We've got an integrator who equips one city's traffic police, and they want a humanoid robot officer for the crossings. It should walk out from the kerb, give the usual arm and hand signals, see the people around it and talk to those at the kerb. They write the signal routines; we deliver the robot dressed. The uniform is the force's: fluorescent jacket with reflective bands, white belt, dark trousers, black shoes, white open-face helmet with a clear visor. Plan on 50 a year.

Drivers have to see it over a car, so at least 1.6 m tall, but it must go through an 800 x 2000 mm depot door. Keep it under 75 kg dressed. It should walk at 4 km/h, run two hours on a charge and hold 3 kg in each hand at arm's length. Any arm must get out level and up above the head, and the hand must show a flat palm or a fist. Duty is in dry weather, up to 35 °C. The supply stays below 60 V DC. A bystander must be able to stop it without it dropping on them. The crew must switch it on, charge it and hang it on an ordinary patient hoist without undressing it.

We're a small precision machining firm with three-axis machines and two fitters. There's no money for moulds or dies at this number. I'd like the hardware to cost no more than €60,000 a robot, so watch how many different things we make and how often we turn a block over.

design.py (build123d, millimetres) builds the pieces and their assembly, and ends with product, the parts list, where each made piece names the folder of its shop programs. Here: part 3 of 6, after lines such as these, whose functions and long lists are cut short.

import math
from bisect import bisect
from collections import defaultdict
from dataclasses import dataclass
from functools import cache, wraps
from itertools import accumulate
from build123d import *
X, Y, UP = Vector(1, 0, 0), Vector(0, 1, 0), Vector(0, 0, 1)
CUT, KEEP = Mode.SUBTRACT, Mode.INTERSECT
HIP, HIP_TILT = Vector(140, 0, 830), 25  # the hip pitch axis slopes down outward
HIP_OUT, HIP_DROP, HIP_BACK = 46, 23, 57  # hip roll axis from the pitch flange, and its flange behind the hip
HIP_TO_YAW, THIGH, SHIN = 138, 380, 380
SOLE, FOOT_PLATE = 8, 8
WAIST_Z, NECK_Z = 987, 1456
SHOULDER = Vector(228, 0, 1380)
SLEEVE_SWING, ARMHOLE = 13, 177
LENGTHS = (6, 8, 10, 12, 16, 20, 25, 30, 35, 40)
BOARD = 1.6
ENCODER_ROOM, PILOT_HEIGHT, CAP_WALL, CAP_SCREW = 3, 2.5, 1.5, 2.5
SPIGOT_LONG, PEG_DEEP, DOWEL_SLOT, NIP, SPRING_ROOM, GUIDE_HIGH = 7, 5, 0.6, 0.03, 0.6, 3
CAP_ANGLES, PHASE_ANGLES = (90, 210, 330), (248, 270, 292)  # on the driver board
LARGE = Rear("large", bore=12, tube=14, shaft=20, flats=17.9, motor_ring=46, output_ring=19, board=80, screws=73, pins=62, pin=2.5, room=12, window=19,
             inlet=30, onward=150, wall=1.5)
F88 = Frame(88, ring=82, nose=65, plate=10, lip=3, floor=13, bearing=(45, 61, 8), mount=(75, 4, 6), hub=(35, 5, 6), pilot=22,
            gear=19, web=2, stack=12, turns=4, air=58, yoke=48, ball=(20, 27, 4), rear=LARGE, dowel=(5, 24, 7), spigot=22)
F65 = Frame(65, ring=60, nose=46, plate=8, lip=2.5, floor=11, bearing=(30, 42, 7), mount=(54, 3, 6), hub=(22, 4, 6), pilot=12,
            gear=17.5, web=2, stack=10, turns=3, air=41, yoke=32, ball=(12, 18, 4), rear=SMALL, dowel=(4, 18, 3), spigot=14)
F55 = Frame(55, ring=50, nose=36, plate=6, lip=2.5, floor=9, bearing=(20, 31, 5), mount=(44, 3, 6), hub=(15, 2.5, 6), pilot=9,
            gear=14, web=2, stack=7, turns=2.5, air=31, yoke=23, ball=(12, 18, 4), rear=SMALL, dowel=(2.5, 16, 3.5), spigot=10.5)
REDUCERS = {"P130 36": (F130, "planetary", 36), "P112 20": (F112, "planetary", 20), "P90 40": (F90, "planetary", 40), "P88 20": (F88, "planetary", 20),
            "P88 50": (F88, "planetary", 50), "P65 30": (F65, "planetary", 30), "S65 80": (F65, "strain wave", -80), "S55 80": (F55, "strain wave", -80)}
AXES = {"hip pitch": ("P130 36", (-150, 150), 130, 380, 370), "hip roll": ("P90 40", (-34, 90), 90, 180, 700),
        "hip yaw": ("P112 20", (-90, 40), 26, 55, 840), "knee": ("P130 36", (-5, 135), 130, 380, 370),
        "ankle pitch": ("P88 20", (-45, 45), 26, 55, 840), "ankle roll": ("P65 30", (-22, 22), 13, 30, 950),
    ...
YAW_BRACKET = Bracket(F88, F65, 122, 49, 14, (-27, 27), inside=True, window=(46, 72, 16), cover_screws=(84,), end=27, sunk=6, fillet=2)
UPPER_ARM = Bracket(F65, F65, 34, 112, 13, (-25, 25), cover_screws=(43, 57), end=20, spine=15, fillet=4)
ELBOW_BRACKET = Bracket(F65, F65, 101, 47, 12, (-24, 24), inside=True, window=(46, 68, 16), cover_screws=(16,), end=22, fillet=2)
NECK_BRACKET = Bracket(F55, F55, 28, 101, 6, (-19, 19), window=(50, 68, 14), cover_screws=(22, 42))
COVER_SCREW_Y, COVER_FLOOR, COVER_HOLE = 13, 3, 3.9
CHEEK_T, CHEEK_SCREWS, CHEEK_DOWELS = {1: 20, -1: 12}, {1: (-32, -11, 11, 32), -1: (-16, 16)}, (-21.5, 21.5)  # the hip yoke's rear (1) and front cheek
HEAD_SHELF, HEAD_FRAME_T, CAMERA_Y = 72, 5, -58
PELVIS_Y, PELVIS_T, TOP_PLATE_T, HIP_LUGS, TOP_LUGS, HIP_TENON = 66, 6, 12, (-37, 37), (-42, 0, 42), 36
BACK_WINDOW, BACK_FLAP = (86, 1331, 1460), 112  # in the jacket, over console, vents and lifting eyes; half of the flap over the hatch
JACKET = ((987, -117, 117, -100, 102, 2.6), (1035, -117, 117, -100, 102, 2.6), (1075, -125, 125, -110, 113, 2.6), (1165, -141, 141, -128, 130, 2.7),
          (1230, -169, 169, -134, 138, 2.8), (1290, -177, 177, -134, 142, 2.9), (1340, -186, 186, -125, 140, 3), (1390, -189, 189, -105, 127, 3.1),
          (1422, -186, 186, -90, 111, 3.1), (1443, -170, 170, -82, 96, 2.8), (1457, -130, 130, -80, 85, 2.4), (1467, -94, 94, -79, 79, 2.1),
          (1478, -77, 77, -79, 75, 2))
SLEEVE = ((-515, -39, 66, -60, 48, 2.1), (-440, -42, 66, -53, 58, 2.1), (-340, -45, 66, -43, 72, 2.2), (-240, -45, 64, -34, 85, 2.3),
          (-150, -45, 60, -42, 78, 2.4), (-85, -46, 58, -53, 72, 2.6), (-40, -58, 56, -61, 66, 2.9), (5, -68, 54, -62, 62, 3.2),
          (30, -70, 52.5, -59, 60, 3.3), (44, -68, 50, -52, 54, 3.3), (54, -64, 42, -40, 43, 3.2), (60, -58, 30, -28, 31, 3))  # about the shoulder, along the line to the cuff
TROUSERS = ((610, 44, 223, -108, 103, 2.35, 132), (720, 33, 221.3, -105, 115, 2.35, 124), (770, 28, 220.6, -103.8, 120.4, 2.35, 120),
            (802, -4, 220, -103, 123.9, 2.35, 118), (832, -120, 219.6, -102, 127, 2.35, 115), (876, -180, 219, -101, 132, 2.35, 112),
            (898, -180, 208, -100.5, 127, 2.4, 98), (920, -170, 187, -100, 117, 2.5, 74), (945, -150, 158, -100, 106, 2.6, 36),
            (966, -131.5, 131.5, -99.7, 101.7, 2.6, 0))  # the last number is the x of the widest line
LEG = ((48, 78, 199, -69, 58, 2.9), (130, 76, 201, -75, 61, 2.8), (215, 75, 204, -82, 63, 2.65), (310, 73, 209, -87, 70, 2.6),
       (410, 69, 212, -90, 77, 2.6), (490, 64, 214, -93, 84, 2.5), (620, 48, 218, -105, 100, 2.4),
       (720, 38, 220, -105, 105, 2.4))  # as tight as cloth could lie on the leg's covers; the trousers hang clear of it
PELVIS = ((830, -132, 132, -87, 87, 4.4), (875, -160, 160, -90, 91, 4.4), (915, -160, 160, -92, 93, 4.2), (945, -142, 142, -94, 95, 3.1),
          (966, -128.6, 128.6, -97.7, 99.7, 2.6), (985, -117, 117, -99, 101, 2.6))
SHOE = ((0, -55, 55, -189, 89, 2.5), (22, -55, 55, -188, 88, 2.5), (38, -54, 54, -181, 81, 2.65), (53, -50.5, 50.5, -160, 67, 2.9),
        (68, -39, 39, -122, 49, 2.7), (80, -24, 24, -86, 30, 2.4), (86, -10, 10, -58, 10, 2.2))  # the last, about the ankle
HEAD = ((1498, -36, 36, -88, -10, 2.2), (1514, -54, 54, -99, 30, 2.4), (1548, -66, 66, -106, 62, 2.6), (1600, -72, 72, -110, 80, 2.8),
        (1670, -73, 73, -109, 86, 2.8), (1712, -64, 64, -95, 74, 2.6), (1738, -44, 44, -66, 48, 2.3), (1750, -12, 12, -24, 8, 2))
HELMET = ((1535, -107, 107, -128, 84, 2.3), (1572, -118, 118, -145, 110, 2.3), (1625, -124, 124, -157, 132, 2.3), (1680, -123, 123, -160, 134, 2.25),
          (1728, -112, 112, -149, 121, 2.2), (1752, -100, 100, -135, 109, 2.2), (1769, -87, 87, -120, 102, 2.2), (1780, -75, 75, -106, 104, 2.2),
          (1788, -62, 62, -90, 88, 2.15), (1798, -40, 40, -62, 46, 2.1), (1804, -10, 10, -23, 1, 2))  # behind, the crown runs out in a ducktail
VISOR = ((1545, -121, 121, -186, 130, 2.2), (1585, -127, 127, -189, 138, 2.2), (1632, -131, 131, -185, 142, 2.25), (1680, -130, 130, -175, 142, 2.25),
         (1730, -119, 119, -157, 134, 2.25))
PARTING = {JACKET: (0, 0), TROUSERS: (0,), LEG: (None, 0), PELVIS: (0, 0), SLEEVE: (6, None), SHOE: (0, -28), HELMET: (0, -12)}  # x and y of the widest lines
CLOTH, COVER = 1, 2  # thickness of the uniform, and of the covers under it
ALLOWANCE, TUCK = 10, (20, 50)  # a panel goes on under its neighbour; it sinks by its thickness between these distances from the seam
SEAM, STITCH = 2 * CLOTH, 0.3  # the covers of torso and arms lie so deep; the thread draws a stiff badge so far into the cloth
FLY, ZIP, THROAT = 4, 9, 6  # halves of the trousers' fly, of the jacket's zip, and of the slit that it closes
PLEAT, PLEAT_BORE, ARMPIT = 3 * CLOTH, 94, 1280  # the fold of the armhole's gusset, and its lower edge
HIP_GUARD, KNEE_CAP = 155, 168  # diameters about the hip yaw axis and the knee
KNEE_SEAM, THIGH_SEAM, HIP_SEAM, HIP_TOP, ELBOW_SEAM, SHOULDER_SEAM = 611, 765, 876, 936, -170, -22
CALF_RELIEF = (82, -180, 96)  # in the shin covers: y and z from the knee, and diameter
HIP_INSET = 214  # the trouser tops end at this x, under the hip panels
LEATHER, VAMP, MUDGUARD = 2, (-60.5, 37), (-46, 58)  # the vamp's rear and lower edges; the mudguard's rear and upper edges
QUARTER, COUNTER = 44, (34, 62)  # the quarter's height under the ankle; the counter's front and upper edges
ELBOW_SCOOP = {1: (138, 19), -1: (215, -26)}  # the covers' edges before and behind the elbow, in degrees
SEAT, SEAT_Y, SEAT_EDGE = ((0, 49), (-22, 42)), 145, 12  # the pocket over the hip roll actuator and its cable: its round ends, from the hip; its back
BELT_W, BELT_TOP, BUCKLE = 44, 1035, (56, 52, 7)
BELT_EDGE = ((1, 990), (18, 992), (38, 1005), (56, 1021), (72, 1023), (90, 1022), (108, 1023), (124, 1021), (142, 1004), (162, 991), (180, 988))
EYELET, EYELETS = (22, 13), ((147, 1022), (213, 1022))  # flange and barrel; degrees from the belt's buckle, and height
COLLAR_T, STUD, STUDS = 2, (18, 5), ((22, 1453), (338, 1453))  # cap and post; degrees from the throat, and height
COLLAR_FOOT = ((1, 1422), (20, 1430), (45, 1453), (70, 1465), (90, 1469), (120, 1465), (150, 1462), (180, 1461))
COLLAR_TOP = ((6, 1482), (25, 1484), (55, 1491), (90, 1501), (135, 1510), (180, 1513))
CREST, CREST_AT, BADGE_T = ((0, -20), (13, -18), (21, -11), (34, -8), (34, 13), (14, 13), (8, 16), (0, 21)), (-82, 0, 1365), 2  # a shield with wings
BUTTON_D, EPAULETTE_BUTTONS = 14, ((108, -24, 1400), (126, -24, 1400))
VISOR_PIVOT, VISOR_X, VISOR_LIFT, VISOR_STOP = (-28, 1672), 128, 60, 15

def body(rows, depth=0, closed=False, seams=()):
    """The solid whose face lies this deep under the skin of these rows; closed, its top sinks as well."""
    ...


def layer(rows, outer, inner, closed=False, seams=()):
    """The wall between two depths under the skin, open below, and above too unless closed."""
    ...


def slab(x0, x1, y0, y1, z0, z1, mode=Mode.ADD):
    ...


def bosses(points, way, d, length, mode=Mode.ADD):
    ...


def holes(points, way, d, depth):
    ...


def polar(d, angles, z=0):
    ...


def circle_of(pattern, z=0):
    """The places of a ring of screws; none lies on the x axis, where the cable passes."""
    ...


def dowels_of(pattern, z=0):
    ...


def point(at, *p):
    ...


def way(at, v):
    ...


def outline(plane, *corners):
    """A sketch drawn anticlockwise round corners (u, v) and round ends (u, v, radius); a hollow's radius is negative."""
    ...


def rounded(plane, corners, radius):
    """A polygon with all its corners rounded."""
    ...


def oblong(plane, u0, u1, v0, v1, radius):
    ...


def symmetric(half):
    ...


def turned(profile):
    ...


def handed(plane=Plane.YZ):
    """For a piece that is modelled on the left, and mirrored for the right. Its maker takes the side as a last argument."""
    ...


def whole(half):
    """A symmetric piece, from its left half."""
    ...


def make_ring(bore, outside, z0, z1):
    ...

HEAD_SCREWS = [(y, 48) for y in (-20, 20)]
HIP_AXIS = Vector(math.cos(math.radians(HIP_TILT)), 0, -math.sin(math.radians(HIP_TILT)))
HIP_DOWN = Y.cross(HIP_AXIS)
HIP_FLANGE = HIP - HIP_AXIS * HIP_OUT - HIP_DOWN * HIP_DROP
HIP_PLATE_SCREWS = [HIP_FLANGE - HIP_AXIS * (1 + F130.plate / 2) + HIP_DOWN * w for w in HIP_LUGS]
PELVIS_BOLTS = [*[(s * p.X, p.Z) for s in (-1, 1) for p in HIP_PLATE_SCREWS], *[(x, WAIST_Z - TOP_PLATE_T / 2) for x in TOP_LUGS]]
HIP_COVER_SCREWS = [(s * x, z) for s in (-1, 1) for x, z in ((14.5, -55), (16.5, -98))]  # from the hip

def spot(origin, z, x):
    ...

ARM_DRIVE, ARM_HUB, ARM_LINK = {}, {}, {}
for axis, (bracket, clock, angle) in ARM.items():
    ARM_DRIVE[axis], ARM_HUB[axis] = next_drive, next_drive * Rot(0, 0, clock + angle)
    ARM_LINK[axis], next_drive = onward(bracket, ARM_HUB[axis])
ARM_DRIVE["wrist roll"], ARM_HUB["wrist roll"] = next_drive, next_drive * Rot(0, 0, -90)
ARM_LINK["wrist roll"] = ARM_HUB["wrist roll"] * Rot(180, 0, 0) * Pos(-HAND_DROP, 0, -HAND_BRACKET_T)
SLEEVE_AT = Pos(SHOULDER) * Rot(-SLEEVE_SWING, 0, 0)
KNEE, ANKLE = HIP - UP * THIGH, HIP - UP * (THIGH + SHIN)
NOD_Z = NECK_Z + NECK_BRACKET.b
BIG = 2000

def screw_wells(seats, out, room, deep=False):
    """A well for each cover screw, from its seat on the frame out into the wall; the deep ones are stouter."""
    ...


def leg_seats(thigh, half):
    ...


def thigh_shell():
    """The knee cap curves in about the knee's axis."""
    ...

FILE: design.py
@handed()
def make_leg_cover(thigh, half):
    """The outer (1) or inner half. The thigh's reaches down over the knee; their backs are scooped out for the knee to fold."""
    z0, z1 = (KNEE.Z - 62, HIP.Z - HIP_TO_YAW - 2) if thigh else (135, 372)
    scoop = [(-6, KNEE.Z), (118, KNEE.Z - 300), (118, KNEE.Z + 300)]
    with BuildPart() as part:
        add(thigh_shell() if thigh else layer(LEG, CLOTH, CLOTH + COVER))
        slab(HIP.X + half * 0.2, half * BIG, -BIG, BIG, z0, z1, KEEP)
        with BuildSketch(Plane.YZ):
            Polygon(*scoop, align=None)
            with Locations((0, KNEE.Z)):
                Circle(34, mode=CUT)
        extrude(amount=BIG, both=True, mode=CUT)
        if not thigh:  # the toes come up under its front, and the trousers bunch behind the calf
            extrude(rounded(Plane.YZ, [(-100, z0), (-30, z0), (-100, z0 + 36)], 0), BIG, both=True, mode=CUT)
            holes([KNEE + (-HIP.X, *CALF_RELIEF[:2])], X, CALF_RELIEF[2], BIG)
        screw_wells(leg_seats(thigh, half), X * half, body(LEG, CLOTH + COVER / 2))
    return part.part


def hip_seats():
    return [HIP + (x, -HIP_BACK - 1 - CHEEK_T[-1], z) for x, z in HIP_COVER_SCREWS]


@handed()
def make_hip_cover():
    """A round guard on the front cheek, before and beside the hip yaw actuator; the trouser leg turns round it."""
    with BuildPart() as part:
        add(Pos(HIP) * make_ring(HIP_GUARD - 2 * COVER, HIP_GUARD, 1 - HIP_TO_YAW, -22))
        slab(HIP.X - 52, BIG, -BIG, HIP_BACK - 9, 0, BIG, KEEP)
        slab(0, HIP.X, 0, BIG, 0, BIG, CUT)
        slab(0, HIP.X - 40, -BIG, 0, HIP.Z - 38, BIG, CUT)  # it passes the hip plate as the leg swings in
        screw_wells(hip_seats(), -Y, Solid.make_cylinder((HIP_GUARD - COVER) / 2, HIP_TO_YAW, Plane(HIP, z_dir=-UP)))
    return part.part


def arm_seats(half):
    return [Vector(0 if half > 0 else UPPER_ARM.spine, s * half * COVER_SCREW_Y, z) for s, z in zip((-1, 1), UPPER_ARM.cover_screws)]


def sleeve_wells(axis, seats, out, depth=SEAM):
    link = SLEEVE_AT.inverse() * ARM_LINK[axis]
    screw_wells([point(link, p) for p in seats], way(link, out), body(SLEEVE, depth + COVER / 2, True))


def elbow_scoop(above):
    """Takes from the upper arm's cover (1) or the forearm's (-1) what the elbow needs to fold either way."""
    middle = (SLEEVE_AT.inverse() * ARM_DRIVE["elbow"]).position
    apex = Vector(middle.Y, middle.Z + 2 * above)
    front, back = (apex + p for p in polar(300, ELBOW_SCOOP[above]))
    corners = [front, apex, back, back - Y * 200 * above, front - Y * 200 * above]
    extrude(rounded(Plane.YZ, [(p.X, p.Y) for p in corners], 0), BIG, both=True, mode=CUT)


@handed()
def make_arm_cover(half):
    depth = SEAM + CLOTH + 0.8  # two seams cross on it, and slide over it
    with BuildPart() as part:
        add(layer(SLEEVE, depth, depth + COVER, True))
        slab(PARTING[SLEEVE][0] + half * 0.2, half * BIG, -BIG, BIG, ELBOW_SEAM - 70, ELBOW_SEAM + 14, KEEP)
        elbow_scoop(1)
        holes([(SLEEVE_AT.inverse() * ARM_DRIVE["elbow"]).position], X * half, F65.hub[0] + 14, BIG)  # round the screws of the elbow's flange
        sleeve_wells("shoulder yaw", arm_seats(half), X * -half, depth)
    return part.part


FOREARM_LUGS = [Vector(PARTING[SLEEVE][0] - 0.2, y, z) for y, z in ((-35.5, -340), (59, -378))]


@handed()
def make_forearm_cover(half):
    """The outer half stands on the elbow bracket, and the inner half on the outer; the forearm turns between them."""
    with BuildPart() as part:
        add(layer(SLEEVE, SEAM, SEAM + COVER, True))
        slab(PARTING[SLEEVE][0] + half * 0.2, half * BIG, -BIG, BIG, -405, -225, KEEP)
        elbow_scoop(-1)
        room = body(SLEEVE, SEAM + COVER / 2, True)
        if half > 0:
            sleeve_wells("elbow", ELBOW_BRACKET.cover_seats(), -UP)
            for seat in FOREARM_LUGS:
                add(Solid.make_cylinder(4.5, 100, Plane(seat, z_dir=X)) & room)
            holes(FOREARM_LUGS, X, 4, 7)
        else:
            screw_wells(FOREARM_LUGS, -X, room)
    return part.part


@handed()
def make_shoulder_pad():
    """Foam between the shoulder roll actuator and the head of the sleeve."""
    drive = SLEEVE_AT.inverse() * ARM_DRIVE["shoulder roll"]
    with BuildPart() as part:
        extrude(oblong(Plane.XY.offset(25), -34, 0, -14, 16, 4), 50)
        add(body(SLEEVE, CLOTH, True), mode=KEEP)
        holes([drive.position], way(drive, -UP), F88.d, 100)
    return part.part


@handed()
def make_shoulder_cover():
    """Keeps the sleeve off the shoulder roll flange."""
    link = SLEEVE_AT.inverse() * ARM_LINK["shoulder roll"]
    with BuildPart() as part:
        add(layer(SLEEVE, SEAM + CLOTH, SEAM + CLOTH + COVER, True))  # two seams cross on it
        extrude(outline(Plane(link), (44, 0, 32), (YAW_BRACKET.a - 4, 0, 36)), 100, way(link, -UP), mode=KEEP)
        sleeve_wells("shoulder roll", YAW_BRACKET.cover_seats(), -UP, SEAM + CLOTH)
    return part.part


NECK_R = 39.5


def neck_seats(face):
    return [Vector(NECK_BRACKET.a, face * COVER_SCREW_Y, z) for z in NECK_BRACKET.cover_screws]


def make_neck_cover(face):
    with BuildPart() as part:
        with BuildSketch(Plane.XY.offset(1)):
            Circle(NECK_R)
            with BuildSketch(mode=CUT):
                Circle(NECK_R - COVER)
                with Locations((NECK_BRACKET.a, 0)):
                    Rectangle(20, 80, align=(Align.MIN, Align.CENTER), mode=CUT)
        extrude(amount=60)
        slab(-BIG, BIG, face * 0.2, face * BIG, 0, BIG, KEEP)
        holes(neck_seats(face), X, COVER_HOLE, 20)
        holes([p + X * COVER_FLOOR for p in neck_seats(face)], X, 6.8, 20)
    return part.part


def head_seats(half):
    return [Vector(NECK_BRACKET.a + 1 + HEAD_FRAME_T * (half > 0), y, NOD_Z + z + 10 * (half < 0)) for y, z in HEAD_SCREWS]


def face_window(margin):
    return rounded(Plane.XZ, symmetric([(34 - margin, 1518 + margin), (55 - margin, 1580), (55 - margin, 1690 - margin)]), 20 - margin)


def make_head_shell(half):
    with BuildPart() as part:
        add(layer(HEAD, 0, COVER, True))
        slab(half * 0.1, half * BIG, -BIG, BIG, 0, BIG, KEEP)
        extrude(face_window(5), BIG, -Y, mode=CUT)
        extrude(rounded(Plane.YZ, symmetric([(92, NOD_Z - 80), (58, NOD_Z - 10)]), 0), NECK_R + 2, both=True, mode=CUT)  # the neck nods in here
        screw_wells(head_seats(half), X * half, body(HEAD, COVER / 2, True), deep=half < 0)
    return part.part


def make_face_window():
    """Lightly smoked, and polished on both faces: camera and display work through it."""
    with BuildPart() as part:
        add(layer(HEAD, -1.6, -0.1, True))
        extrude(face_window(0), BIG, -Y, mode=KEEP)
    return part.part


# ---------------------------------------------------------------- helmet
HELMET_RIM = [(22, 1500), (30, 1566), (150, 1640), (150, 1500)]  # cut away at the nape
FACE_OPENING = [(-200, 1500), (-58, 1500), (-62, 1575), (-88, 1590), (-92, 1690), (-200, 1712)]
CHIN_STRAP = [(-110, 1500), (-76, 1500), (-22, 1545), (12, 1600), (-2, 1608), (-36, 1553), (-82, 1515), (-110, 1515)]
HELMET_WALL, WEBBING = 3, (16, 1.2)
STRAP_RIVET, RIVET = Vector(122.5, -2, 1606), (4, 7)  # under its outer head; diameter and grip
STRAP_X = STRAP_RIVET.X - RIVET[1]


def make_helmet():
    y, z = VISOR_PIVOT
    with BuildPart() as part:
        add(layer(HELMET, 0, HELMET_WALL, True))
        for cut in (HELMET_RIM[::-1], FACE_OPENING):
            extrude(rounded(Plane.YZ, cut, 12), BIG, both=True, mode=CUT)
        for s in (-1, 1):  # seats of the visor's pivots
            bosses([(s * 114, y, z)], X * s, 44, VISOR_X - 114)
            holes([(s * VISOR_X, y, z)], X * -s, 5, 10)
            holes([(s * VISOR_X, y, z + VISOR_STOP)], X * -s, 4.3, 4)
            bosses([flip(STRAP_RIVET, s)], X * -s, 14, RIVET[1] - WEBBING[1])
            holes([flip(STRAP_RIVET + X * 2, s)], X * -s, 11, 2)
            holes([flip(STRAP_RIVET, s)], X * -s, RIVET[0], RIVET[1])
    return part.part


def helmet_fitting(sketch, out, thick):
    with BuildPart() as part:
        add(layer(HELMET, -thick, -0.1, True))
        extrude(sketch, BIG, out, mode=KEEP)
    return part.part


@handed()
def make_helmet_vent():
    return helmet_fitting(rounded(Plane.XY.offset(1720), [(30, -112), (50, -108), (78, -62), (64, -60)], 3), UP, 2.5)


def make_visor_slider():
    return helmet_fitting(rounded(Plane.YZ, [(2, 1640), (30, 1648), (36, 1708), (14, 1706)], 4), X, 3)


def make_helmet_trim():
    with BuildPart() as part:
        add(layer(HELMET, -3.2, -0.1, True))
        extrude(rounded(Plane.YZ, [(34, 1569), (150, 1640.5), (150, 1656), (34, 1584)], 0), BIG, both=True, mode=KEEP)
    return part.part


def make_helmet_edging():
    """Rubber round the face opening; the visor shuts over it."""
    opening = rounded(Plane.YZ.offset(-VISOR_X - 20), FACE_OPENING, 12).face()
    return helmet_fitting(Face(opening.outer_wire().offset_2d(7), [opening.outer_wire()]), X, 1.6)


@handed()
def make_cheek_pad():
    """Fills the room between the head and the helmet's cheek. Like liner and shoulder pads, it is drawn as it lies squeezed"""
    with BuildPart() as part:
        extrude(rounded(Plane.YZ, [(-56, 1548), (14, 1548), (20, 1645), (-54, 1645), (-54, 1711), (-86, 1711), (-82, 1596), (-56, 1580)], 8), 200, X)
        (wide, thick), (_, y, z) = WEBBING, STRAP_RIVET
        slab(0, BIG, y - wide / 2, y + wide / 2, z - wide, z - wide + thick, CUT)
        slab(STRAP_X - 3, BIG, y - wide / 2, y + wide / 2, z - wide, z + wide / 2, CUT)
        add(body(HELMET, HELMET_WALL, True), mode=KEEP)
        add(body(HEAD, 0, True), mode=CUT)
    return part.part


def make_helmet_liner():
    with BuildPart() as part:
        add(body(HELMET, HELMET_WALL, True))
        slab(-BIG, BIG, -BIG, BIG, 1712, BIG, KEEP)
        add(body(HEAD, 0, True), mode=CUT)
    return part.part


def make_chin_strap():
    """From its rivet through one cheek pad, round the chin and out through the other; its catch is left plain"""
    (wide, thick), (_, y, z) = WEBBING, STRAP_RIVET
    with BuildPart() as half:
        add(layer(HEAD, -thick, 0, True))
        extrude(rounded(Plane.YZ, CHIN_STRAP, 0), BIG, X, mode=KEEP)
        with BuildPart():
            slab(0, STRAP_X, y - wide / 2, y + wide / 2, z - wide, z - wide + thick)
            slab(STRAP_X, STRAP_X + thick, y - wide / 2, y + wide / 2, z - wide, z + wide / 2)
            holes([STRAP_RIVET], -X, *RIVET)
            add(body(HEAD, -thick / 2, True), mode=CUT)
    return whole(half.part)


def make_rivet():
    (d, grip), (wide, high) = RIVET, (7, 2.4)
    with BuildPart() as part:
        turned([(0, -grip - high), (wide / 2, -grip - high, 2.3), (wide / 2, -grip), (d / 2, -grip), (d / 2, 0), (wide / 2, 0), (wide / 2, high, 2.3), (0, high)])
    return part.part


def make_visor_pivot():
    """Its peg passes the visor's slot into the helmet, and ends the visor's swing."""
    with BuildPart() as part:
        turned([(2.25, 0), (5.8, 0), (5.8, 6.4), (10, 6.4), (10, 5), (21, 5), (21, 9, 2), (3.8, 9), (3.8, 5), (2.25, 5)])
        bosses([(VISOR_STOP, 0, -3)], UP, 4, 8)
        extrude(outline(Plane.XY.offset(5), (-11, -15), (-11, 15), (-42, 0, 6)), 2)
    return part.part


def make_visor():
    y, z = VISOR_PIVOT
    with BuildPart() as part:
        add(layer(VISOR, -1, 1))
        extrude(outline(Plane.YZ, (-220, 1546), (-110, 1590, 30), (y, z, 24), (-220, 1728)), BIG, both=True, mode=KEEP)
        bosses([(-VISOR_X - 4, y, z)], X, 52, 2 * VISOR_X + 8)
        extrude(outline(Plane.YZ, (y, z, 27), (y + 60, z, 27)), VISOR_X, both=True, mode=CUT)
        with BuildSketch(Plane((0, y, z), UP, X)):
            Circle(6)
            SlotArc(Edge.make_circle(VISOR_STOP, start_angle=0, end_angle=VISOR_LIFT), 4.3)
        extrude(amount=BIG, both=True, mode=CUT)
    return part.part


# ---------------------------------------------------------------- the uniform
# A panel that curves two ways is blocked over a form and trimmed square, with its seam allowances
@dataclass(frozen=True)
class Panel:
    rows: tuple
    out: tuple  # the way it comes off its form
    box: tuple  # x, y and z, from and to
    lift: float = 0  # how far its face stands off the skin
    turn: tuple = (0, 0, 0)  # of the box, about its own middle
    laps: str = ""  # the sides of the box beyond which it has an allowance
    thick: float = CLOTH  # of one that has no lift

    @property
    def seams(self):
        return tuple((k // 2, k % 2 * 2 - 1, at, -CLOTH if self.lift else CLOTH) for k, at in enumerate(self.box) if BOX_SIDES[k] in self.laps)

    @property
    def trimmed(self):
        return [at + (k % 2 * 2 - 1) * ALLOWANCE * (BOX_SIDES[k] in self.laps) for k, at in enumerate(self.box)]


BOX_SIDES = "-x +x -y +y -z +z".split()


def between(a, b):
    return min(a, b), max(a, b)


SLEEVE_MID, SLEEVE_IN, NECKLINE, JACKET_HEM = PARTING[SLEEVE][0], ARMHOLE + PLEAT - SHOULDER.X, JACKET[-1][0] - 0.5, BELT_TOP - ALLOWANCE
WAISTLINE, HIP_CAP = TROUSERS[-1][0] - 0.5, {-1: 52, 1: 76}  # the hip panel's top reaches so far before and behind the zip
CUFF, PANELS = SLEEVE[0][0] + 0.5, {}
for word, f in (("front", -1), ("back", 1)):
    out, half, middle = (0, f, 0), between(0, f * 300), ZIP if f < 0 else -BACK_FLAP
    lap = "-y" if f > 0 else ""  # under the leg's zip, the back's allowance is its guard
    PANELS[f"Waistband {word}"] = Panel(PELVIS, out, (-BIG, BIG, *half, WAISTLINE - ALLOWANCE, PELVIS[-1][0] - 0.5), lift=CLOTH, laps=lap)
    PANELS[f"Reflective band {word}"] = Panel(JACKET, out, (middle, BACK_FLAP, *half, 1226, 1318), lift=CLOTH)
    PANELS[f"Reflective brace {word}"] = Panel(JACKET, out, (BACK_FLAP, 158, *between(f * 58, f * 300), 1150, 1436), lift=CLOTH)
    PANELS[f"Trouser top {word}"] = Panel(TROUSERS, out, (FLY, HIP_INSET, *half, THIGH_SEAM - ALLOWANCE, WAISTLINE), laps=lap)
    PANELS[f"Hip cap {word}"] = Panel(TROUSERS, (1, 0, 0), (HIP.X, BIG, *between(f, f * HIP_CAP[f]), HIP_SEAM - ALLOWANCE, HIP_TOP), lift=CLOTH)
for word, f, edge, lap in (("outer", 1, 300, ""), ("inner", -1, SLEEVE_IN, "+x")):
    out, half = (f, 0, 0), (*between(SLEEVE_MID, f * 300), -BIG, BIG)
    PANELS[f"Upper sleeve {word}"] = Panel(SLEEVE, out, (*between(SLEEVE_MID, edge), -BIG, BIG, ELBOW_SEAM, SHOULDER_SEAM), laps=f"{lap} +z")
    PANELS[f"Lower sleeve {word}"] = Panel(SLEEVE, out, (*half, CUFF, ELBOW_SEAM), laps=f"{lap} +z")
PANELS["Jacket front"] = Panel(JACKET, (0, -1, 0), (THROAT, ARMHOLE, -300, 0, JACKET_HEM, NECKLINE))
PANELS["Jacket side"] = Panel(JACKET, (0, 1, 0), (BACK_FLAP, ARMHOLE, 0, 300, JACKET_HEM, BACK_WINDOW[1]), laps="-y +z")
PANELS["Jacket flap"] = Panel(JACKET, (0, 1, 0), (-BACK_FLAP, BACK_FLAP, 0, 300, JACKET_HEM, BACK_WINDOW[1]))  # over the battery hatch
PANELS["Jacket yoke"] = Panel(JACKET, (0, 1, 0), (BACK_WINDOW[0], ARMHOLE, 0, 300, BACK_WINDOW[1], NECKLINE), laps="-y")
PANELS["Jacket nape"] = Panel(JACKET, (0, 1, 0), (-BACK_WINDOW[0], BACK_WINDOW[0], 0, 300, BACK_WINDOW[2], NECKLINE), laps="-x +x -y")
PANELS["Flank mesh"] = Panel(JACKET, (1, 0, 0), (120, 180, -300, 72, 1021, 1221), lift=CLOTH, turn=(0, 30, 0))  # an open knit, half of it holes
PANELS["Sleeve head"] = Panel(SLEEVE, (0, 0, 1), (SLEEVE_IN, BIG, -BIG, BIG, SHOULDER_SEAM, BIG))
PANELS["Number badge"] = Panel(JACKET, (0, -1, 0), (56, 110, -300, 0, 1356, 1378), lift=2)
PANELS["Epaulette"] = Panel(JACKET, (0, 0, 1), (92, 166, -52, 6, 1400, BIG), lift=3)
PANELS["Shoe mudguard"] = Panel(SHOE, (0, 0, 1), (-BIG, BIG, -BIG, MUDGUARD[0], SOLE, MUDGUARD[1]), thick=LEATHER)  # without lasting margins
PANELS["Shoe quarter"] = Panel(SHOE, (0, 0, 1), (-BIG, BIG, MUDGUARD[0], BIG, SOLE, QUARTER), thick=LEATHER)
PANELS["Shoe counter"] = Panel(SHOE, (0, 0, 1), (-BIG, BIG, COUNTER[0], BIG, VAMP[1], COUNTER[1]), lift=1.5)
PANELS["Shoe vamp"] = Panel(SHOE, (0, 0, 1), (-BIG, BIG, -BIG, *VAMP, BIG), lift=1.5)


def seat_pocket(depth):
    with BuildPart() as part:
        extrude(outline(Plane.XZ, *[(HIP.X, HIP.Z + z, r - depth) for z, r in SEAT]), SEAT_Y - depth, Y)
        fillet(part.faces().sort_by(Axis.Y)[-1].edges(), SEAT_EDGE - depth)
    return part.part


@handed()
def make_panel(name):
    p = PANELS[name]
    x0, x1, y0, y1, z0, z1 = p.trimmed
    with BuildPart() as part:
        add(layer(p.rows, -p.lift, 0 if p.lift else p.thick, p.rows in (SLEEVE, SHOE), p.seams))
        with Locations(((x0 + x1) / 2, (y0 + y1) / 2, (z0 + z1) / 2)):
            Box(x1 - x0, y1 - y0, z1 - z0, rotation=p.turn, mode=KEEP)
        if name == "Trouser top back":
            add(seat_pocket(0) - body(TROUSERS, CLOTH / 2, False, p.seams))
            add(seat_pocket(CLOTH), mode=CUT)
    return part.part

@dataclass(frozen=True)
class Wrap:
    """A tube that flat cloth covers without stretching: narrow flats that touch two rows, with a bend between each two."""
    rows: tuple  # each ends with the x and y of its widest lines
    radius: float  # of the bends
    opening: float  # where the cloth's ends meet, in degrees from +x
    reach: tuple  # heights between which cloth may lie on it
    flats: int = 32

    @cache
    def flat(self, k, depth):
        """The first lies opposite the opening."""
        (out,), touches = polar(2, [self.opening + 180 + k * 360 / self.flats]), []
        for z, x0, x1, y0, y1, n, x, y in self.rows:
            wide, deep, power = max(out.X * (x0 - x), out.X * (x1 - x)), max(out.Y * (y0 - y), out.Y * (y1 - y)), n / (n - 1)
            touches.append(Vector(x, y, z) + out * (wide ** power + deep ** power) ** (1 / power))
        return Plane(touches[0], UP.cross(out), UP.cross(out).cross(touches[1] - touches[0])).offset(-depth)

    @cache
    def bends(self, sense):
        """From the first flat to the opening, either way round: each bend's axis, the way the cloth runs into it, and its angle."""
        flats = [self.flat(sense * k, self.radius) for k in range(self.flats // 2 + 1)]
        return [(axis := Axis(a.intersect(b).position, a.z_dir.cross(b.z_dir)), axis.direction.cross(a.z_dir), a.z_dir.get_angle(b.z_dir))
                for a, b in zip(flats, flats[1:])]

    def seat(self, bearing, z, depth):
        """The number of the flat, and the point on it, so many degrees clockwise from the opening."""
        low, high = (Vector(*row[6:], row[0]) for row in self.rows)
        middle, (out,) = low + (high - low) * (z - low.Z) / (high.Z - low.Z), polar(2, [self.opening - bearing])
        flats = {k: self.flat(k, depth) for k in (range(self.flats // 2 + 1) if bearing < 180 else range(-self.flats // 2, 1))}
        far, k = min(((f.origin - middle).dot(f.z_dir) / out.dot(f.z_dir), k) for k, f in flats.items() if out.dot(f.z_dir) > 0.5)
        return k, middle + out * far

    def fitting(self, bearing, z, lift):
        k, at = self.seat(bearing, z, -lift)
        return Location(self.flat(k, -lift).shift_origin(at))

    def unrolled(self, bearing, z, depth):
        """Where that point lies in the flat pattern of cloth whose middle is at this depth."""
        k, p = self.seat(bearing, z, depth)
        for axis, along, angle in self.bends(1 if k > 0 else -1)[:abs(k)][::-1]:
            p = axis.position + (p - axis.position).rotate(axis, -angle) + along * (self.radius - depth) * math.radians(angle)
        return tuple(self.flat(0, depth).to_local_coords(p))[:2]

    def rolled(self, flat_point, depth, off):
        """Where a point of that pattern comes to lie, so far off the cloth's middle."""
        p, r = self.flat(0, depth - off).from_local_coords(flat_point), self.radius - depth
        axis, along, _ = self.bends(1)[0]
        for axis, along, angle in self.bends(1 if (p - axis.position).dot(along) > 0 else -1):
            if (run := min((p - axis.position).dot(along), r * math.radians(angle))) <= 0:
                break
            p = axis.position + (p - along * run - axis.position).rotate(axis, math.degrees(run / r))
        return p

    @cache
    def solid(self, depth):
        with BuildPart() as part:
            slab(-BIG, BIG, -BIG, BIG, *self.reach)
            for k in range(self.flats):
                split(bisect_by=self.flat(k, depth), keep=Keep.BOTTOM)
            fillet([e for e in part.edges() if abs((e % 0).Z) > 0.1], self.radius - depth)
        return part.part


SHIN_WRAP = Wrap(((48, 77, 200, -75, 67, 3, 138.5, 0), (*TROUSERS[0], 0)), 34, 0, (30, 630))
THIGH_WRAP = Wrap(((*TROUSERS[0], 0), (HIP_SEAM, 17, *TROUSERS[5][2:], 0)), 64, 0, (600, 890))
SHOULDER_WRAP = Wrap(tuple((z, x0, x1, -y1, y1, n, SLEEVE_MID, 0) for z, x0, x1, _, y1, n in SLEEVE[6:8]), 20, 180, (-62, 46), 20)
CUFF_WRAP = Wrap(tuple((*row, SLEEVE_MID, (row[3] + row[4]) / 2) for row in SLEEVE[:2]), 30, 180, (-522, -435), 20)
COLLAR_WRAP = Wrap(((1420, -102, 102, -91, 90, 2.15, 0, 0), (1500, -79, 79, -86, 78, 2, 0, -3)), 48, -90, (1412, 1522))
BELT_WRAP = Wrap(((987, -117, 117, -100, 102, 2.6, 0, 0), (1066, -123.6, 123.6, -105, 108, 2.7, 0, 0)), 60, 90, (980, 1075))


@dataclass(frozen=True)
class Pattern:
    """A piece that is cut flat, and sewn on round a wrap. An outline is a circle (bearing, height, diameter), or runs of points (bearing, height),
    each of which curves on to the start of the next."""
    wrap: Wrap
    rim: tuple
    lift: float = 0  # of its underside
    thick: float = CLOTH
    cut_outs: tuple = ()

    depth = property(lambda p: -p.lift - p.thick / 2)


def all_round(half):
    return [*half, *[(360 - bearing, z) for bearing, z in half[-2::-1]]]


def band(lower, upper):
    """The outline of a piece that goes all round, from the halves of its two edges."""
    lower, upper = all_round(lower), all_round(upper)[::-1]
    return lower[:-1], lower[-1:], upper[:-1], upper[-1:]


def level(z):
    return [(bearing, z) for bearing in (1, *range(20, 181, 20))]


def strip(b0, b1, z0, z1):
    return [(b0, z0)], [(b1, z0)], [(b1, z1)], [(b0, z1)]


HEM = ((1, 42), (22, 43), (40, 49), (54, 65), (70, 79), (90, 86), (110, 78), (126, 62), (142, 47), (180, 42), (215, 43), (240, 52), (270, 56), (300, 53),
       (325, 44), (359, 42))  # it rides over instep and heel
LEG_ZIP, POINTS = 3.4, (280, KNEE_SEAM, KNEE_SEAM + 14)  # half of the zip, in degrees; where the knee panel and the hip panel run out against it
HIP_ZIP = (2.9, 2.4)  # the same at both ends of the hip panel
KNEE_WINDOW = ([(57, 446), (46, 414), (56, 360), (84, 321), (106, 322), (116, 356), (108, 395), (88, 428), (71, 446)],)
KNEE_JOIN = strip(110, 135, 356, 357)  # the panel's two arms meet in this seam
HIP_PAD, SHOULDER_BADGE = (66, 820, 104), (180, -8, 96)
REFLECTOR = (*SHOULDER_BADGE[:2], 46)
PATTERNS = {
    "Trouser leg": Pattern(SHIN_WRAP, (HEM[:-1], HEM[-1:], *band(HEM, level(KNEE_SEAM + ALLOWANCE))[2:]), -CLOTH),
    "Trouser thigh": Pattern(THIGH_WRAP, band(level(KNEE_SEAM), level(THIGH_SEAM))),
    "Calf zip": Pattern(SHIN_WRAP, ([(-4.2, HEM[0][1])], [(4.2, HEM[0][1])], [(2.6, POINTS[1])], [(-2.6, POINTS[1])])),
    "Knee panel": Pattern(SHIN_WRAP, ([(LEG_ZIP, POINTS[1]), (26, 564), (54, 517), (88, 470), (113, 436), (127, 388), (122, 330), (99, 297), (72, 288),
                                       (40, 285)], [(LEG_ZIP, POINTS[0])]), cut_outs=(KNEE_WINDOW, KNEE_JOIN)),
    "Knee panel back": Pattern(SHIN_WRAP, ([(360 - LEG_ZIP, POINTS[1]), (338, 564), (310, 512), (309, 468), (322, 425), (324, 385), (318, 340), (335, 300)],
                                           [(360 - LEG_ZIP, POINTS[0])])),
    "Knee pad": Pattern(SHIN_WRAP, ([(62, 433), (54, 411), (63, 367), (86, 333), (102, 333), (108, 357), (101, 389), (85, 416), (72, 431)],), thick=2),
    "Hip panel": Pattern(THIGH_WRAP, ([(HIP_ZIP[0], POINTS[2]), (24, 700)], [(56, 776)], [(44, 846)], [(29, HIP_SEAM)], [(HIP_ZIP[1], HIP_SEAM)]), CLOTH,
                         cut_outs=(HIP_PAD,)),
    "Hip panel back": Pattern(THIGH_WRAP, ([(360 - HIP_ZIP[0], POINTS[2]), (336, 695)], [(310, 752), (319, 815)], [(321, HIP_SEAM)],
                                           [(360 - HIP_ZIP[1], HIP_SEAM)]), CLOTH),
    "Hip pad": Pattern(THIGH_WRAP, HIP_PAD, thick=2),
    "Shoulder badge": Pattern(SHOULDER_WRAP, SHOULDER_BADGE, cut_outs=(REFLECTOR,)),
    "Shoulder reflector": Pattern(SHOULDER_WRAP, REFLECTOR, thick=2),
    "Cuff": Pattern(CUFF_WRAP, band(level(CUFF), level(CUFF + 16))),
    "Cuff band": Pattern(CUFF_WRAP, band(level(-462), level(-442))),
    "Collar": Pattern(COLLAR_WRAP, band(COLLAR_FOOT, COLLAR_TOP), thick=COLLAR_T, cut_outs=[(*at, STUD[1]) for at in STUDS]),
    "Belt": Pattern(BELT_WRAP, band(BELT_EDGE, [(b, z + BELT_W) for b, z in BELT_EDGE]), thick=LEATHER, cut_outs=[(*at, EYELET[1]) for at in EYELETS]),
    "Belt loop": Pattern(BELT_WRAP, strip(159, 165, 990, 1037), LEATHER, LEATHER),
    "Flank tab": Pattern(BELT_WRAP, strip(66, 114, WAIST_Z + 1, BELT_TOP), -CLOTH)}  # the jacket's flank, between the legs of the handle


def flat_pattern(name):
    p = PATTERNS[name]
    with BuildSketch() as sketch:
        for runs, mode in ((p.rim, Mode.ADD), *((runs, CUT) for runs in p.cut_outs)):
            if isinstance(runs[0], int):
                with Locations(p.wrap.unrolled(*runs[:2], p.depth)):
                    Circle(runs[2] / 2, mode=mode)
                continue
            with BuildLine():
                for run, following in zip(runs, [*runs[1:], runs[0]]):
                    points = [p.wrap.unrolled(*at, p.depth) for at in (*run, following[0])]
                    Spline(points[:-1], periodic=True) if run is following else Spline(points)
            make_face(mode=mode)
    return sketch.sketch.face()


@handed()
def make_pattern(name):
    """The wrap's wall, cut square to its face along each edge of the pattern."""
    p, flat = PATTERNS[name], flat_pattern(name)
    piece, edge = p.wrap.solid(-p.lift - p.thick) - p.wrap.solid(-p.lift), flat.outer_wire().edges().sort_by(SortBy.LENGTH)[-1]
    inside = next(q for s in (-1, 1) if flat.is_inside(q := edge @ 0.5 + UP.cross(edge % 0.5) * s))

    def laid(edge, off):
        count = math.ceil(edge.length / 20) + (28 if edge.is_closed else 8)
        points = [p.wrap.rolled(edge @ (k / count), p.depth, off) for k in range(count + (not edge.is_closed))]
        return Edge.make_spline(points, periodic=edge.is_closed, parameters=list(range(count + 1)))

    for wire in flat.wires():
        knife = Shell.make_loft([Wire([laid(edge, off) for edge in wire.edges()]) for off in (-2, 2)], ruled=True)
        piece = next(s for s in piece.split(knife, Keep.ALL) if s.is_inside(p.wrap.rolled(inside, p.depth, 0)))
    return piece


PULLS = {"Jacket zip pull": (JACKET, Plane((0, 0, 1404), UP, -Y), (28, 9), CLOTH), "Hip zip pull": (TROUSERS, Plane((HIP.X, 0, 920), UP, X), (20, 7.5), 2 * CLOTH)}


@handed()
def make_zip_pull(name):
    rows, plane, (long, wide), lift = PULLS[name]
    with BuildPart() as part:
        add(layer(rows, -lift - 1.5, -lift))
        with BuildSketch(plane):
            Ellipse(long / 2, wide / 2)
        extrude(amount=300, mode=KEEP)
    return part.part


@dataclass(frozen=True)
class Tape:
    """Piping, binding or a zip, sewn on along a curve. A zip's teeth are left plain"""
    rows: tuple
    plane: Plane  # the curve lies in it, and the tape on the skin before it
    curve: tuple
    width: float
    lift: float = 0  # of its underside
    over: tuple = ()  # boxes round the cloth that it climbs over
    ends: tuple = ()  # its widths there, if it is trimmed to a taper as it is sewn
    thick: float = CLOTH

    def width_at(self, u):
        return self.width - (self.width - self.ends[u > 0.5]) * (2 * u - 1) ** 2 if self.ends else self.width


SLANT = Plane.XZ.rotated((0, 0, 30))
SLEEVE_WAVE = ((-45, -72), (-41, -102), (-30, -134), (-7, ELBOW_SEAM), (24, -215), (44, -262), (30, -320), (-8, -378), (-29, -436))
FLY_TAPE, SIDE_BINDING = FLY + ALLOWANCE, 5  # half widths
TAPES = {"Jacket zip": Tape(JACKET, Plane.XZ, ((0, BELT_TOP - 2), (0, 1420)), 2 * ZIP),
         "Brace piping": Tape(JACKET, Plane.XZ, ((134, 1432), (126, 1375), (115, 1294), (109, 1214), (104, 1160), (99, 1112)), 4,
                              over=(PANELS["Reflective band front"].box, PANELS["Reflective brace front"].box)),
         "Yoke piping": Tape(JACKET, Plane.XZ, ((111, 1404), (75, 1405), (49, 1391), (42, 1360), (32, 1338), (10, 1329)), 2),
         "Flank piping": Tape(JACKET, Plane.YZ, ((-83, 1090), (-62, 1130), (-35, 1157), (0, 1166), (36, 1157), (64, 1130), (82, 1097)), 4, CLOTH),
         "Flank tape": Tape(JACKET, Plane.YZ, ((-71, 1102), (-48, 1090), (-20, 1080), (16, 1083), (70, 1100)), 10, CLOTH),
         "Side binding": Tape(JACKET, Plane.YZ, ((0, 1176), (0, ARMPIT)), 2 * SIDE_BINDING),
         "Underarm tape": Tape(JACKET, Plane.YZ, ((-56, 1238), (56, 1238)), 14, over=((0, BIG, -SIDE_BINDING, SIDE_BINDING, 0, BIG),)),
         "Epaulette bar inner": Tape(JACKET, Plane.XY.offset(1400), ((143, -50), (143, 4)), 7, 3),
         "Epaulette bar outer": Tape(JACKET, Plane.XY.offset(1400), ((156, -50), (156, 4)), 7, 3),
         "Elbow piping": Tape(SLEEVE, Plane.XZ.offset(-BIG / 2), ((-80, ELBOW_SEAM - 1), (80, ELBOW_SEAM - 1)), 2, -CLOTH, thick=2),  # in the seam
         **{f"{word} sleeve tape": Tape(SLEEVE, SLANT, SLEEVE_WAVE, 13) for word in ("Upper", "Lower")},
         "Sleeve patch": Tape(SLEEVE, SLANT, ((-3, -74), (12, -112)), 24),
         **{f"Fly tape {word}": Tape(TROUSERS, Plane.XZ.offset(-y), ((FLY_TAPE / 2, 780), (FLY_TAPE / 2, WAISTLINE)), FLY_TAPE, -CLOTH,
                                     ((FLY, BIG, -BIG, BIG, 0, BIG),)) for word, y in (("front", 0), ("back", BIG))},  # they join the two legs
         "Groin band": Tape(TROUSERS, Plane.XZ, ((12, 808), (34, 816), (62, 836), (96, 873), (128, 910), (152, 936)), 19, CLOTH, ends=(5, 9)),
         "Groin flash": Tape(TROUSERS, Plane.XZ.offset(HIP_CAP[-1]), ((FLY_TAPE, 808.5), (36, 816), (64, 834), (99, 861), (136, 893), (166, 912), (204, 918)), 24,
                             ends=(2, 38)),
         "Thigh zip": Tape(TROUSERS, Plane.YZ.offset(HIP.X), ((0, KNEE_SEAM), (0, HIP_SEAM)), 9, CLOTH),
         "Hip zip": Tape(TROUSERS, Plane.YZ.offset(HIP.X), ((0, HIP_SEAM), (0, HIP_TOP)), 9, CLOTH)}


@handed()
def make_tape(name):
    t = TAPES[name]
    curve = Edge.make_spline([Vector(p) for p in t.curve])
    with BuildPart() as part:
        add(layer(t.rows, -t.lift - t.thick - CLOTH * bool(t.over), -t.lift, t.rows is SLEEVE))
        with BuildSketch(t.plane):
            with BuildLine():
                left, right = [], []
                for u in (k / 16 for k in range(17)):
                    across = UP.cross(curve % u) * t.width_at(u) / 2
                    left.append(curve @ u + across)
                    right.append(curve @ u - across)
                Spline(left)
                Spline(right)
                Line(left[0], right[0])
                Line(left[-1], right[-1])
            make_face()
        extrude(amount=BIG, dir=t.plane.z_dir, mode=KEEP)
        if name.endswith("sleeve tape"):  # each length is caught in the elbow seam
            slab(-BIG, BIG, -BIG, BIG, *((ELBOW_SEAM, BIG) if name.startswith("Upper") else (-BIG, ELBOW_SEAM - TAPES["Elbow piping"].width)), KEEP)
        for x0, x1, y0, y1, z0, z1 in t.over:
            add(Solid.make_box(x1 - x0, y1 - y0, z1 - z0, Plane((x0, y0, z0))) & body(t.rows, -t.lift - CLOTH), mode=CUT)
    return part.part


def make_fly_tape(face):
    return whole(make_tape(f"Fly tape {face}"))


@handed()
def make_armhole_gusset():
    """A band of rib knit that laps jacket and sleeve. Its pleat lies folded in round the shoulder, and draws out as the arm rises."""
    def slice_of(solid, x0, x1):
        return solid & Solid.make_box(x1 - x0, BIG, BIG, Plane((x0, -BIG / 2, ARMPIT)))

    sleeve = ARMHOLE + PLEAT
    with BuildPart() as part:
        add(slice_of(body(JACKET, -CLOTH), ARMHOLE - ALLOWANCE, ARMHOLE + CLOTH) - slice_of(body(JACKET), BACK_FLAP, ARMHOLE))
        add(slice_of(SLEEVE_AT * body(SLEEVE, -CLOTH, True), sleeve - CLOTH, sleeve + ALLOWANCE) - slice_of(SLEEVE_AT * body(SLEEVE, 0, True), sleeve, SHOULDER.X))
        bosses([(ARMHOLE, 0, SHOULDER.Z)], X, PLEAT_BORE + 2 * CLOTH, PLEAT)
        holes([(ARMHOLE, 0, SHOULDER.Z)], X, PLEAT_BORE, PLEAT)
    return part.part


def make_belt_eyelet():
    """As it is set: the barrel fills the punched hole, and is rolled over behind the leather."""
    flange, barrel = EYELET[0] / 2, EYELET[1] / 2 + 0.15
    with BuildPart() as part:
        turned([(barrel - 0.5, -LEATHER - 0.6), (barrel + 0.6, -LEATHER - 0.6), (barrel + 0.6, -LEATHER), (barrel, -LEATHER), (barrel, 0), (flange, 0),
                (flange, 1.6, 1.2), (barrel - 0.5, 1.6, 1)])
    return part.part


def make_collar_stud():
    """The cap of a press stud; its post is spread behind the collar."""
    cap, post = STUD[0] / 2, STUD[1] / 2 + 0.05
    with BuildPart() as part:
        turned([(0, -COLLAR_T - 0.6), (post + 0.6, -COLLAR_T - 0.6), (post + 0.6, -COLLAR_T), (post, -COLLAR_T), (post, 0), (cap, 0), (cap, 2.4, 0.9),
                (cap - 2.5, 2.4), (cap - 3, 1.6), (0, 2.2)])
    return part.part


def make_epaulette_button():
    with BuildPart() as part:
        bosses([(0, 0)], UP, BUTTON_D, 2.5)
        fillet(part.edges().sort_by(Axis.Z)[-1], 2)
        holes(polar(3.5, (0, 180)), UP, 1.5, 2.5)
    return part.part


def make_belt_buckle():
    """Both halves of a side-release buckle, latched; each is sewn to one end of the belt"""
    long, wide, thick = BUCKLE
    with BuildPart() as part:
        extrude(oblong(Plane.XY, -long / 2, long / 2, -wide / 2, wide / 2, 6), thick)
        fillet(part.faces().sort_by(Axis.Z)[-1].edges(), 2)
        for s in (-1, 1):
            holes([(0, s * (wide / 2 + 4))], UP, 20, thick)
            slab(s * (long / 2 - 8), s * (long / 2 - 4), -BELT_W / 2, BELT_W / 2, 0, thick, CUT)
    return part.part


def make_crest_badge():
    with BuildPart() as part:
        extrude(rounded(Plane.XY, symmetric(CREST), 2), BADGE_T)
    return part.part


def on_jacket(start, out, lift):
    """The place of a badge or button, where a line from inside leaves the jacket."""
    at, normal = max(body(JACKET).find_intersection_points(Axis(start, out)), key=lambda hit: hit[0].dot(out))
    return spot(at + normal * lift, normal, X - normal * normal.X)


# ---------------------------------------------------------------- putting it together
PLACES, BODIES = defaultdict(list), defaultdict(list, pelvis=[])
JOINS, JOINTS, DRIVES, COUPLES, LOOPS, SLINGS, TOOLS, ORDER, CLOSING, HARNESSES = ([] for _ in range(10))
SIDES, TOLERANCES = {1: "left", -1: "right"}, {}


def flip(v, side):
    return Vector(side * v.X, v.Y, v.Z)


def sided(at, side):
    """The right limb's place for a place on the left: x and z are mirrored, so what is symmetric about its own XZ serves both."""
    p = Plane(at)
    return spot(flip(p.origin, side), flip(p.z_dir, side), flip(p.x_dir, side))


def put(piece, at, body):
    PLACES[piece].append(at)
    BODIES[body].append(copy := f"{piece}-{len(PLACES[piece])}")
    return copy


def step(steps, copies, source=None, travel=60):
    copies = [copies] if isinstance(copies, str) else copies
    route = {} if source is None else {"path": source} if isinstance(source, list) else {"from": source, "travel": travel}
    steps.append({"put": copies, **route})
    return copies[0]


def group(steps, name, inner, source, travel=120):
    steps.append({"group": name, "steps": inner})
    step(steps, f"@{name}", source, travel)


def fasten(steps, m, grip, seats, out, body, bite=1.1, travel=None):
    """Cap screws whose heads bear at these points: the shortest that pass the grip and bite deep enough. All have a locking patch."""
    length = next(n for n in LENGTHS if n >= grip + bite * m)
    step(steps, [put(f"Screw M{m}x{length}", Location(Plane(p, z_dir=out)), body) for p in seats], out, travel or length + 5)


def inserts(steps, m, seats, out, host, body):
    copies = [put(f"Insert M{m}", Location(Plane(p, z_dir=out)), body) for p in seats]
    JOINS.extend([copy, host, "press"] for copy in copies)
    step(steps, copies, out, 10)


def hinge(name, on, moves, at, axis, span=None, **more):
    JOINTS.append({"name": name, "type": "hinge", "on": on, "moves": moves, "at": at, "axis": axis, **({"range": list(span)} if span else {}), **more})


def dowel(steps, size, feet, out, host, body):
    copies = [put("Pin {}x{}".format(*size), Location(Plane(p, z_dir=out)), body) for p in feet]
    JOINS.extend([copy, host, "press"] for copy in copies)
    step(steps, copies, out, size[1] + 5)


class Actuator:
    """One joint's actuator, built and run in on the bench, where its encoder learns its zero with all four dowels in line.
    mount and hub clock its housing and its flange; plug is the way its inlet socket faces."""

    def __init__(self, axis, side, mount, hub, plug, parent, child, angle=0, rides=False, centre=None):
        kind, span, rated, peak, speed = AXES[axis]
        f, _, ratio = REDUCERS[kind]
        self.f, self.name, self.steps, s = f, f"{SIDES[side]} {axis}" if side else axis, [], side or 1
        self.mount, self.hub = mount, hub = sided(mount, s), sided(hub, s)
        self.out = out = way(mount, UP)
        self.rear = rear = spot(mount.position, out, flip(plug, s)) * Rot(0, 0, f.rear.inlet)
        self.deck = deck = rear * Pos(0, 0, -f.board) * Rot(180, 0, 0)
        self.case, self.output = case, output = (child, parent) if rides else (parent, child)
        rotor, size, ball = f"{self.name} rotor", f"{f.d}", "x".join(map(str, f.ball))

        def fit(*parts, source=-out):
            copies = [put(*part) for part in parts]
            step(self.steps, copies, source, f.board + 15)
            return copies

        self.housing = housing = fit((f"Housing {size}", mount, case), source=None)[0]
        outer, inner = fit((f"Output bearing {size} outer", mount, case), (f"Output bearing {size} inner", hub, output))
        seal, = fit((f"Output seal {size}", mount, case), source=out)
        self.flange = flange = fit((f"Output flange {size}", hub, output), source=out)[0]
        ring, carrier, sun = fit((f"Reducer {kind} ring", mount, case), (f"Reducer {kind} output", hub, output), (f"Reducer {kind} input", mount, rotor))
        front, = fit((f"Front shield {size}", mount, case))
        d, long, proud = f.dowel
        dowel(self.steps, (d, long), [point(hub, p) for p in dowels_of(f.hub, proud - long)], out, flange, output)
        dowel(self.steps, f.peg, [point(mount, p) for p in dowels_of(f.mount, -f.floor - PEG_DEEP)], out, housing, case)
        seats = [mount * Pos(0, 0, z) for z in (-f.front_ball, -f.rear_ball)]
        spindle = []
        shaft = step(spindle, put(f"Rotor shaft {size}", mount, rotor))
        magnets = step(spindle, put(f"Rotor {size}", mount, rotor), -out)
        first, second = ([put(f"Rotor bearing {ball} outer", seat, case), put(f"Rotor bearing {ball} inner", seat, rotor)] for seat in seats)
        step(spindle, first, out)  # both are pressed on while the shaft can stand on the anvil
        step(spindle, second, -out)
        group(self.steps, f"{self.name} spindle", spindle, -out)
        stator, = fit((f"Stator {size}", rear, case))
        fit((f"Wave washer {f.ball[1]}", seats[1], case))
        shield, = fit((f"Rear shield {size}", rear, case))
        motor_ring, = fit((f"Motor encoder ring {f.rear.name}", mount * Pos(0, 0, 1.4 - f.board), rotor))
        tube, = fit((f"Cable tube {size}", hub, output))
        output_ring, = fit((f"Output encoder ring {f.rear.name}", hub * Pos(0, 0, -f.board - 2), output))
        if f.rear is LARGE:
            JOINS.append([*fit(("Thermal pad", deck, case)), shield, "glue"])  # it is tacky on this side
        self.board, = fit((f"Driver board {f.rear.name}", deck, case))
        self.guide, = fit((f"Cable guide {f.rear.name}", deck * Pos(0, 0, BOARD), case))
        self.cap, = fit((f"Actuator cap {f.rear.name}", deck * Pos(0, 0, BOARD), case))
        fasten(self.steps, CAP_SCREW, 4 + BOARD, [point(deck, p) for p in polar(f.rear.screws, CAP_ANGLES, 4 + BOARD)], -out, case)
        JOINS.extend([a, b, "press"] for a, b in ((seal, housing), (flange, inner), (front, housing), (shield, housing), (first[1], shaft), (second[1], shaft),
                                                  (tube, flange)))
        JOINS.extend([a, b, "glue"] for a, b in ((outer, housing), (first[0], front), (stator, housing), (magnets, shaft), (sun, shaft),
                                                 (motor_ring, shaft), (output_ring, tube), (self.guide, self.board)))  # retaining compound
        JOINS.append([stator, self.board, "solder"])
        turn = out * s * (-1 if rides else 1)
        hinge(self.name, parent, child, flip(centre, s) if centre else mount.position, turn, [end - angle for end in span])
        hinge(rotor, case, rotor, mount.position, out * s)
        COUPLES.append({"follows": rotor, "drive": self.name, "ratio": ratio, "between": [sun, carrier], "unit": True})
        DRIVES.append({"joint": self.name, "by": [stator, magnets], "rated": rated, "peak": peak, "speed": speed})
        ACTUATORS[self.name] = self

    def into_link(self, steps):
        """Its nose goes into the link's ring, and the screws through both into the reducer."""
        f = self.f
        depth = 1 + f.mount[1] + 0.3
        group(steps, f"{self.name} actuator", self.steps, -self.out, 20)
        fasten(steps, f.mount[1], f.floor - depth, [point(self.mount, p) for p in circle_of(f.mount, -depth)], self.out, self.case, 1.5 + (f is F55))

    def bolt_flange(self, steps, thick):
        f = self.f
        fasten(steps, f.hub[1], thick + f.seat, [point(self.hub, p) for p in circle_of(f.hub, thick)], self.out, self.output, 1.5 if f is F55 else 1.1)


ACTUATORS, LINKS, FITTED, FINGER_LEADS = {}, {}, {}, {}


def link(steps, piece, at, body, source=None, travel=60):
    copy = LINKS[piece, body] = step(steps, put(piece, at, body), source, travel)
    FITTED[copy] = steps, steps[-1], body
    return copy


def upright(y):
    """The place of a wall whose rear face lies at y."""
    return Location(Plane.XZ.offset(-y))


def build_pelvis():
    link(ORDER, "Pelvis top", spot((0, 0, WAIST_Z), -UP, X), "pelvis")
    at, bench = spot((0, 0, WAIST_Z), -UP, X), []
    waist = Actuator("waist yaw", 0, at, at, X, "pelvis", "torso", rides=True)
    link(bench, "Torso base", Pos(0, 0, WAIST_Z + 1), "torso")
    waist.into_link(bench)
    group(ORDER, "waist", bench, UP)
    waist.bolt_flange(ORDER, TOP_PLATE_T)
    bolts = lambda face, places: fasten(ORDER, 6, PELVIS_T, [(x, face * (PELVIS_Y + PELVIS_T), z) for x, z in places], Y * face, "pelvis", 1.5)
    link(ORDER, "Pelvis plate", upright(PELVIS_Y + PELVIS_T), "pelvis", Y)
    bolts(1, PELVIS_BOLTS[4:])
    for side, word in SIDES.items():
        at, bench = spot(HIP_FLANGE, HIP_AXIS, HIP_DOWN), []
        hip = Actuator("hip pitch", side, at, spot(HIP_FLANGE, HIP_AXIS, -Y), Y * side - HIP_DOWN, "pelvis", f"{word} hip")
        link(bench, "Hip plate", sided(at * Pos(0, 0, -1) * Rot(180, 0, 0), side), "pelvis")
        hip.into_link(bench)
        group(ORDER, f"{word} hip drive", bench, -Y, 150)
        bolts(1, [(side * p.X, p.Z) for p in HIP_PLATE_SCREWS])
    step(ORDER, put("Pelvis plate", upright(-PELVIS_Y), "pelvis"), -Y)
    bolts(-1, PELVIS_BOLTS)
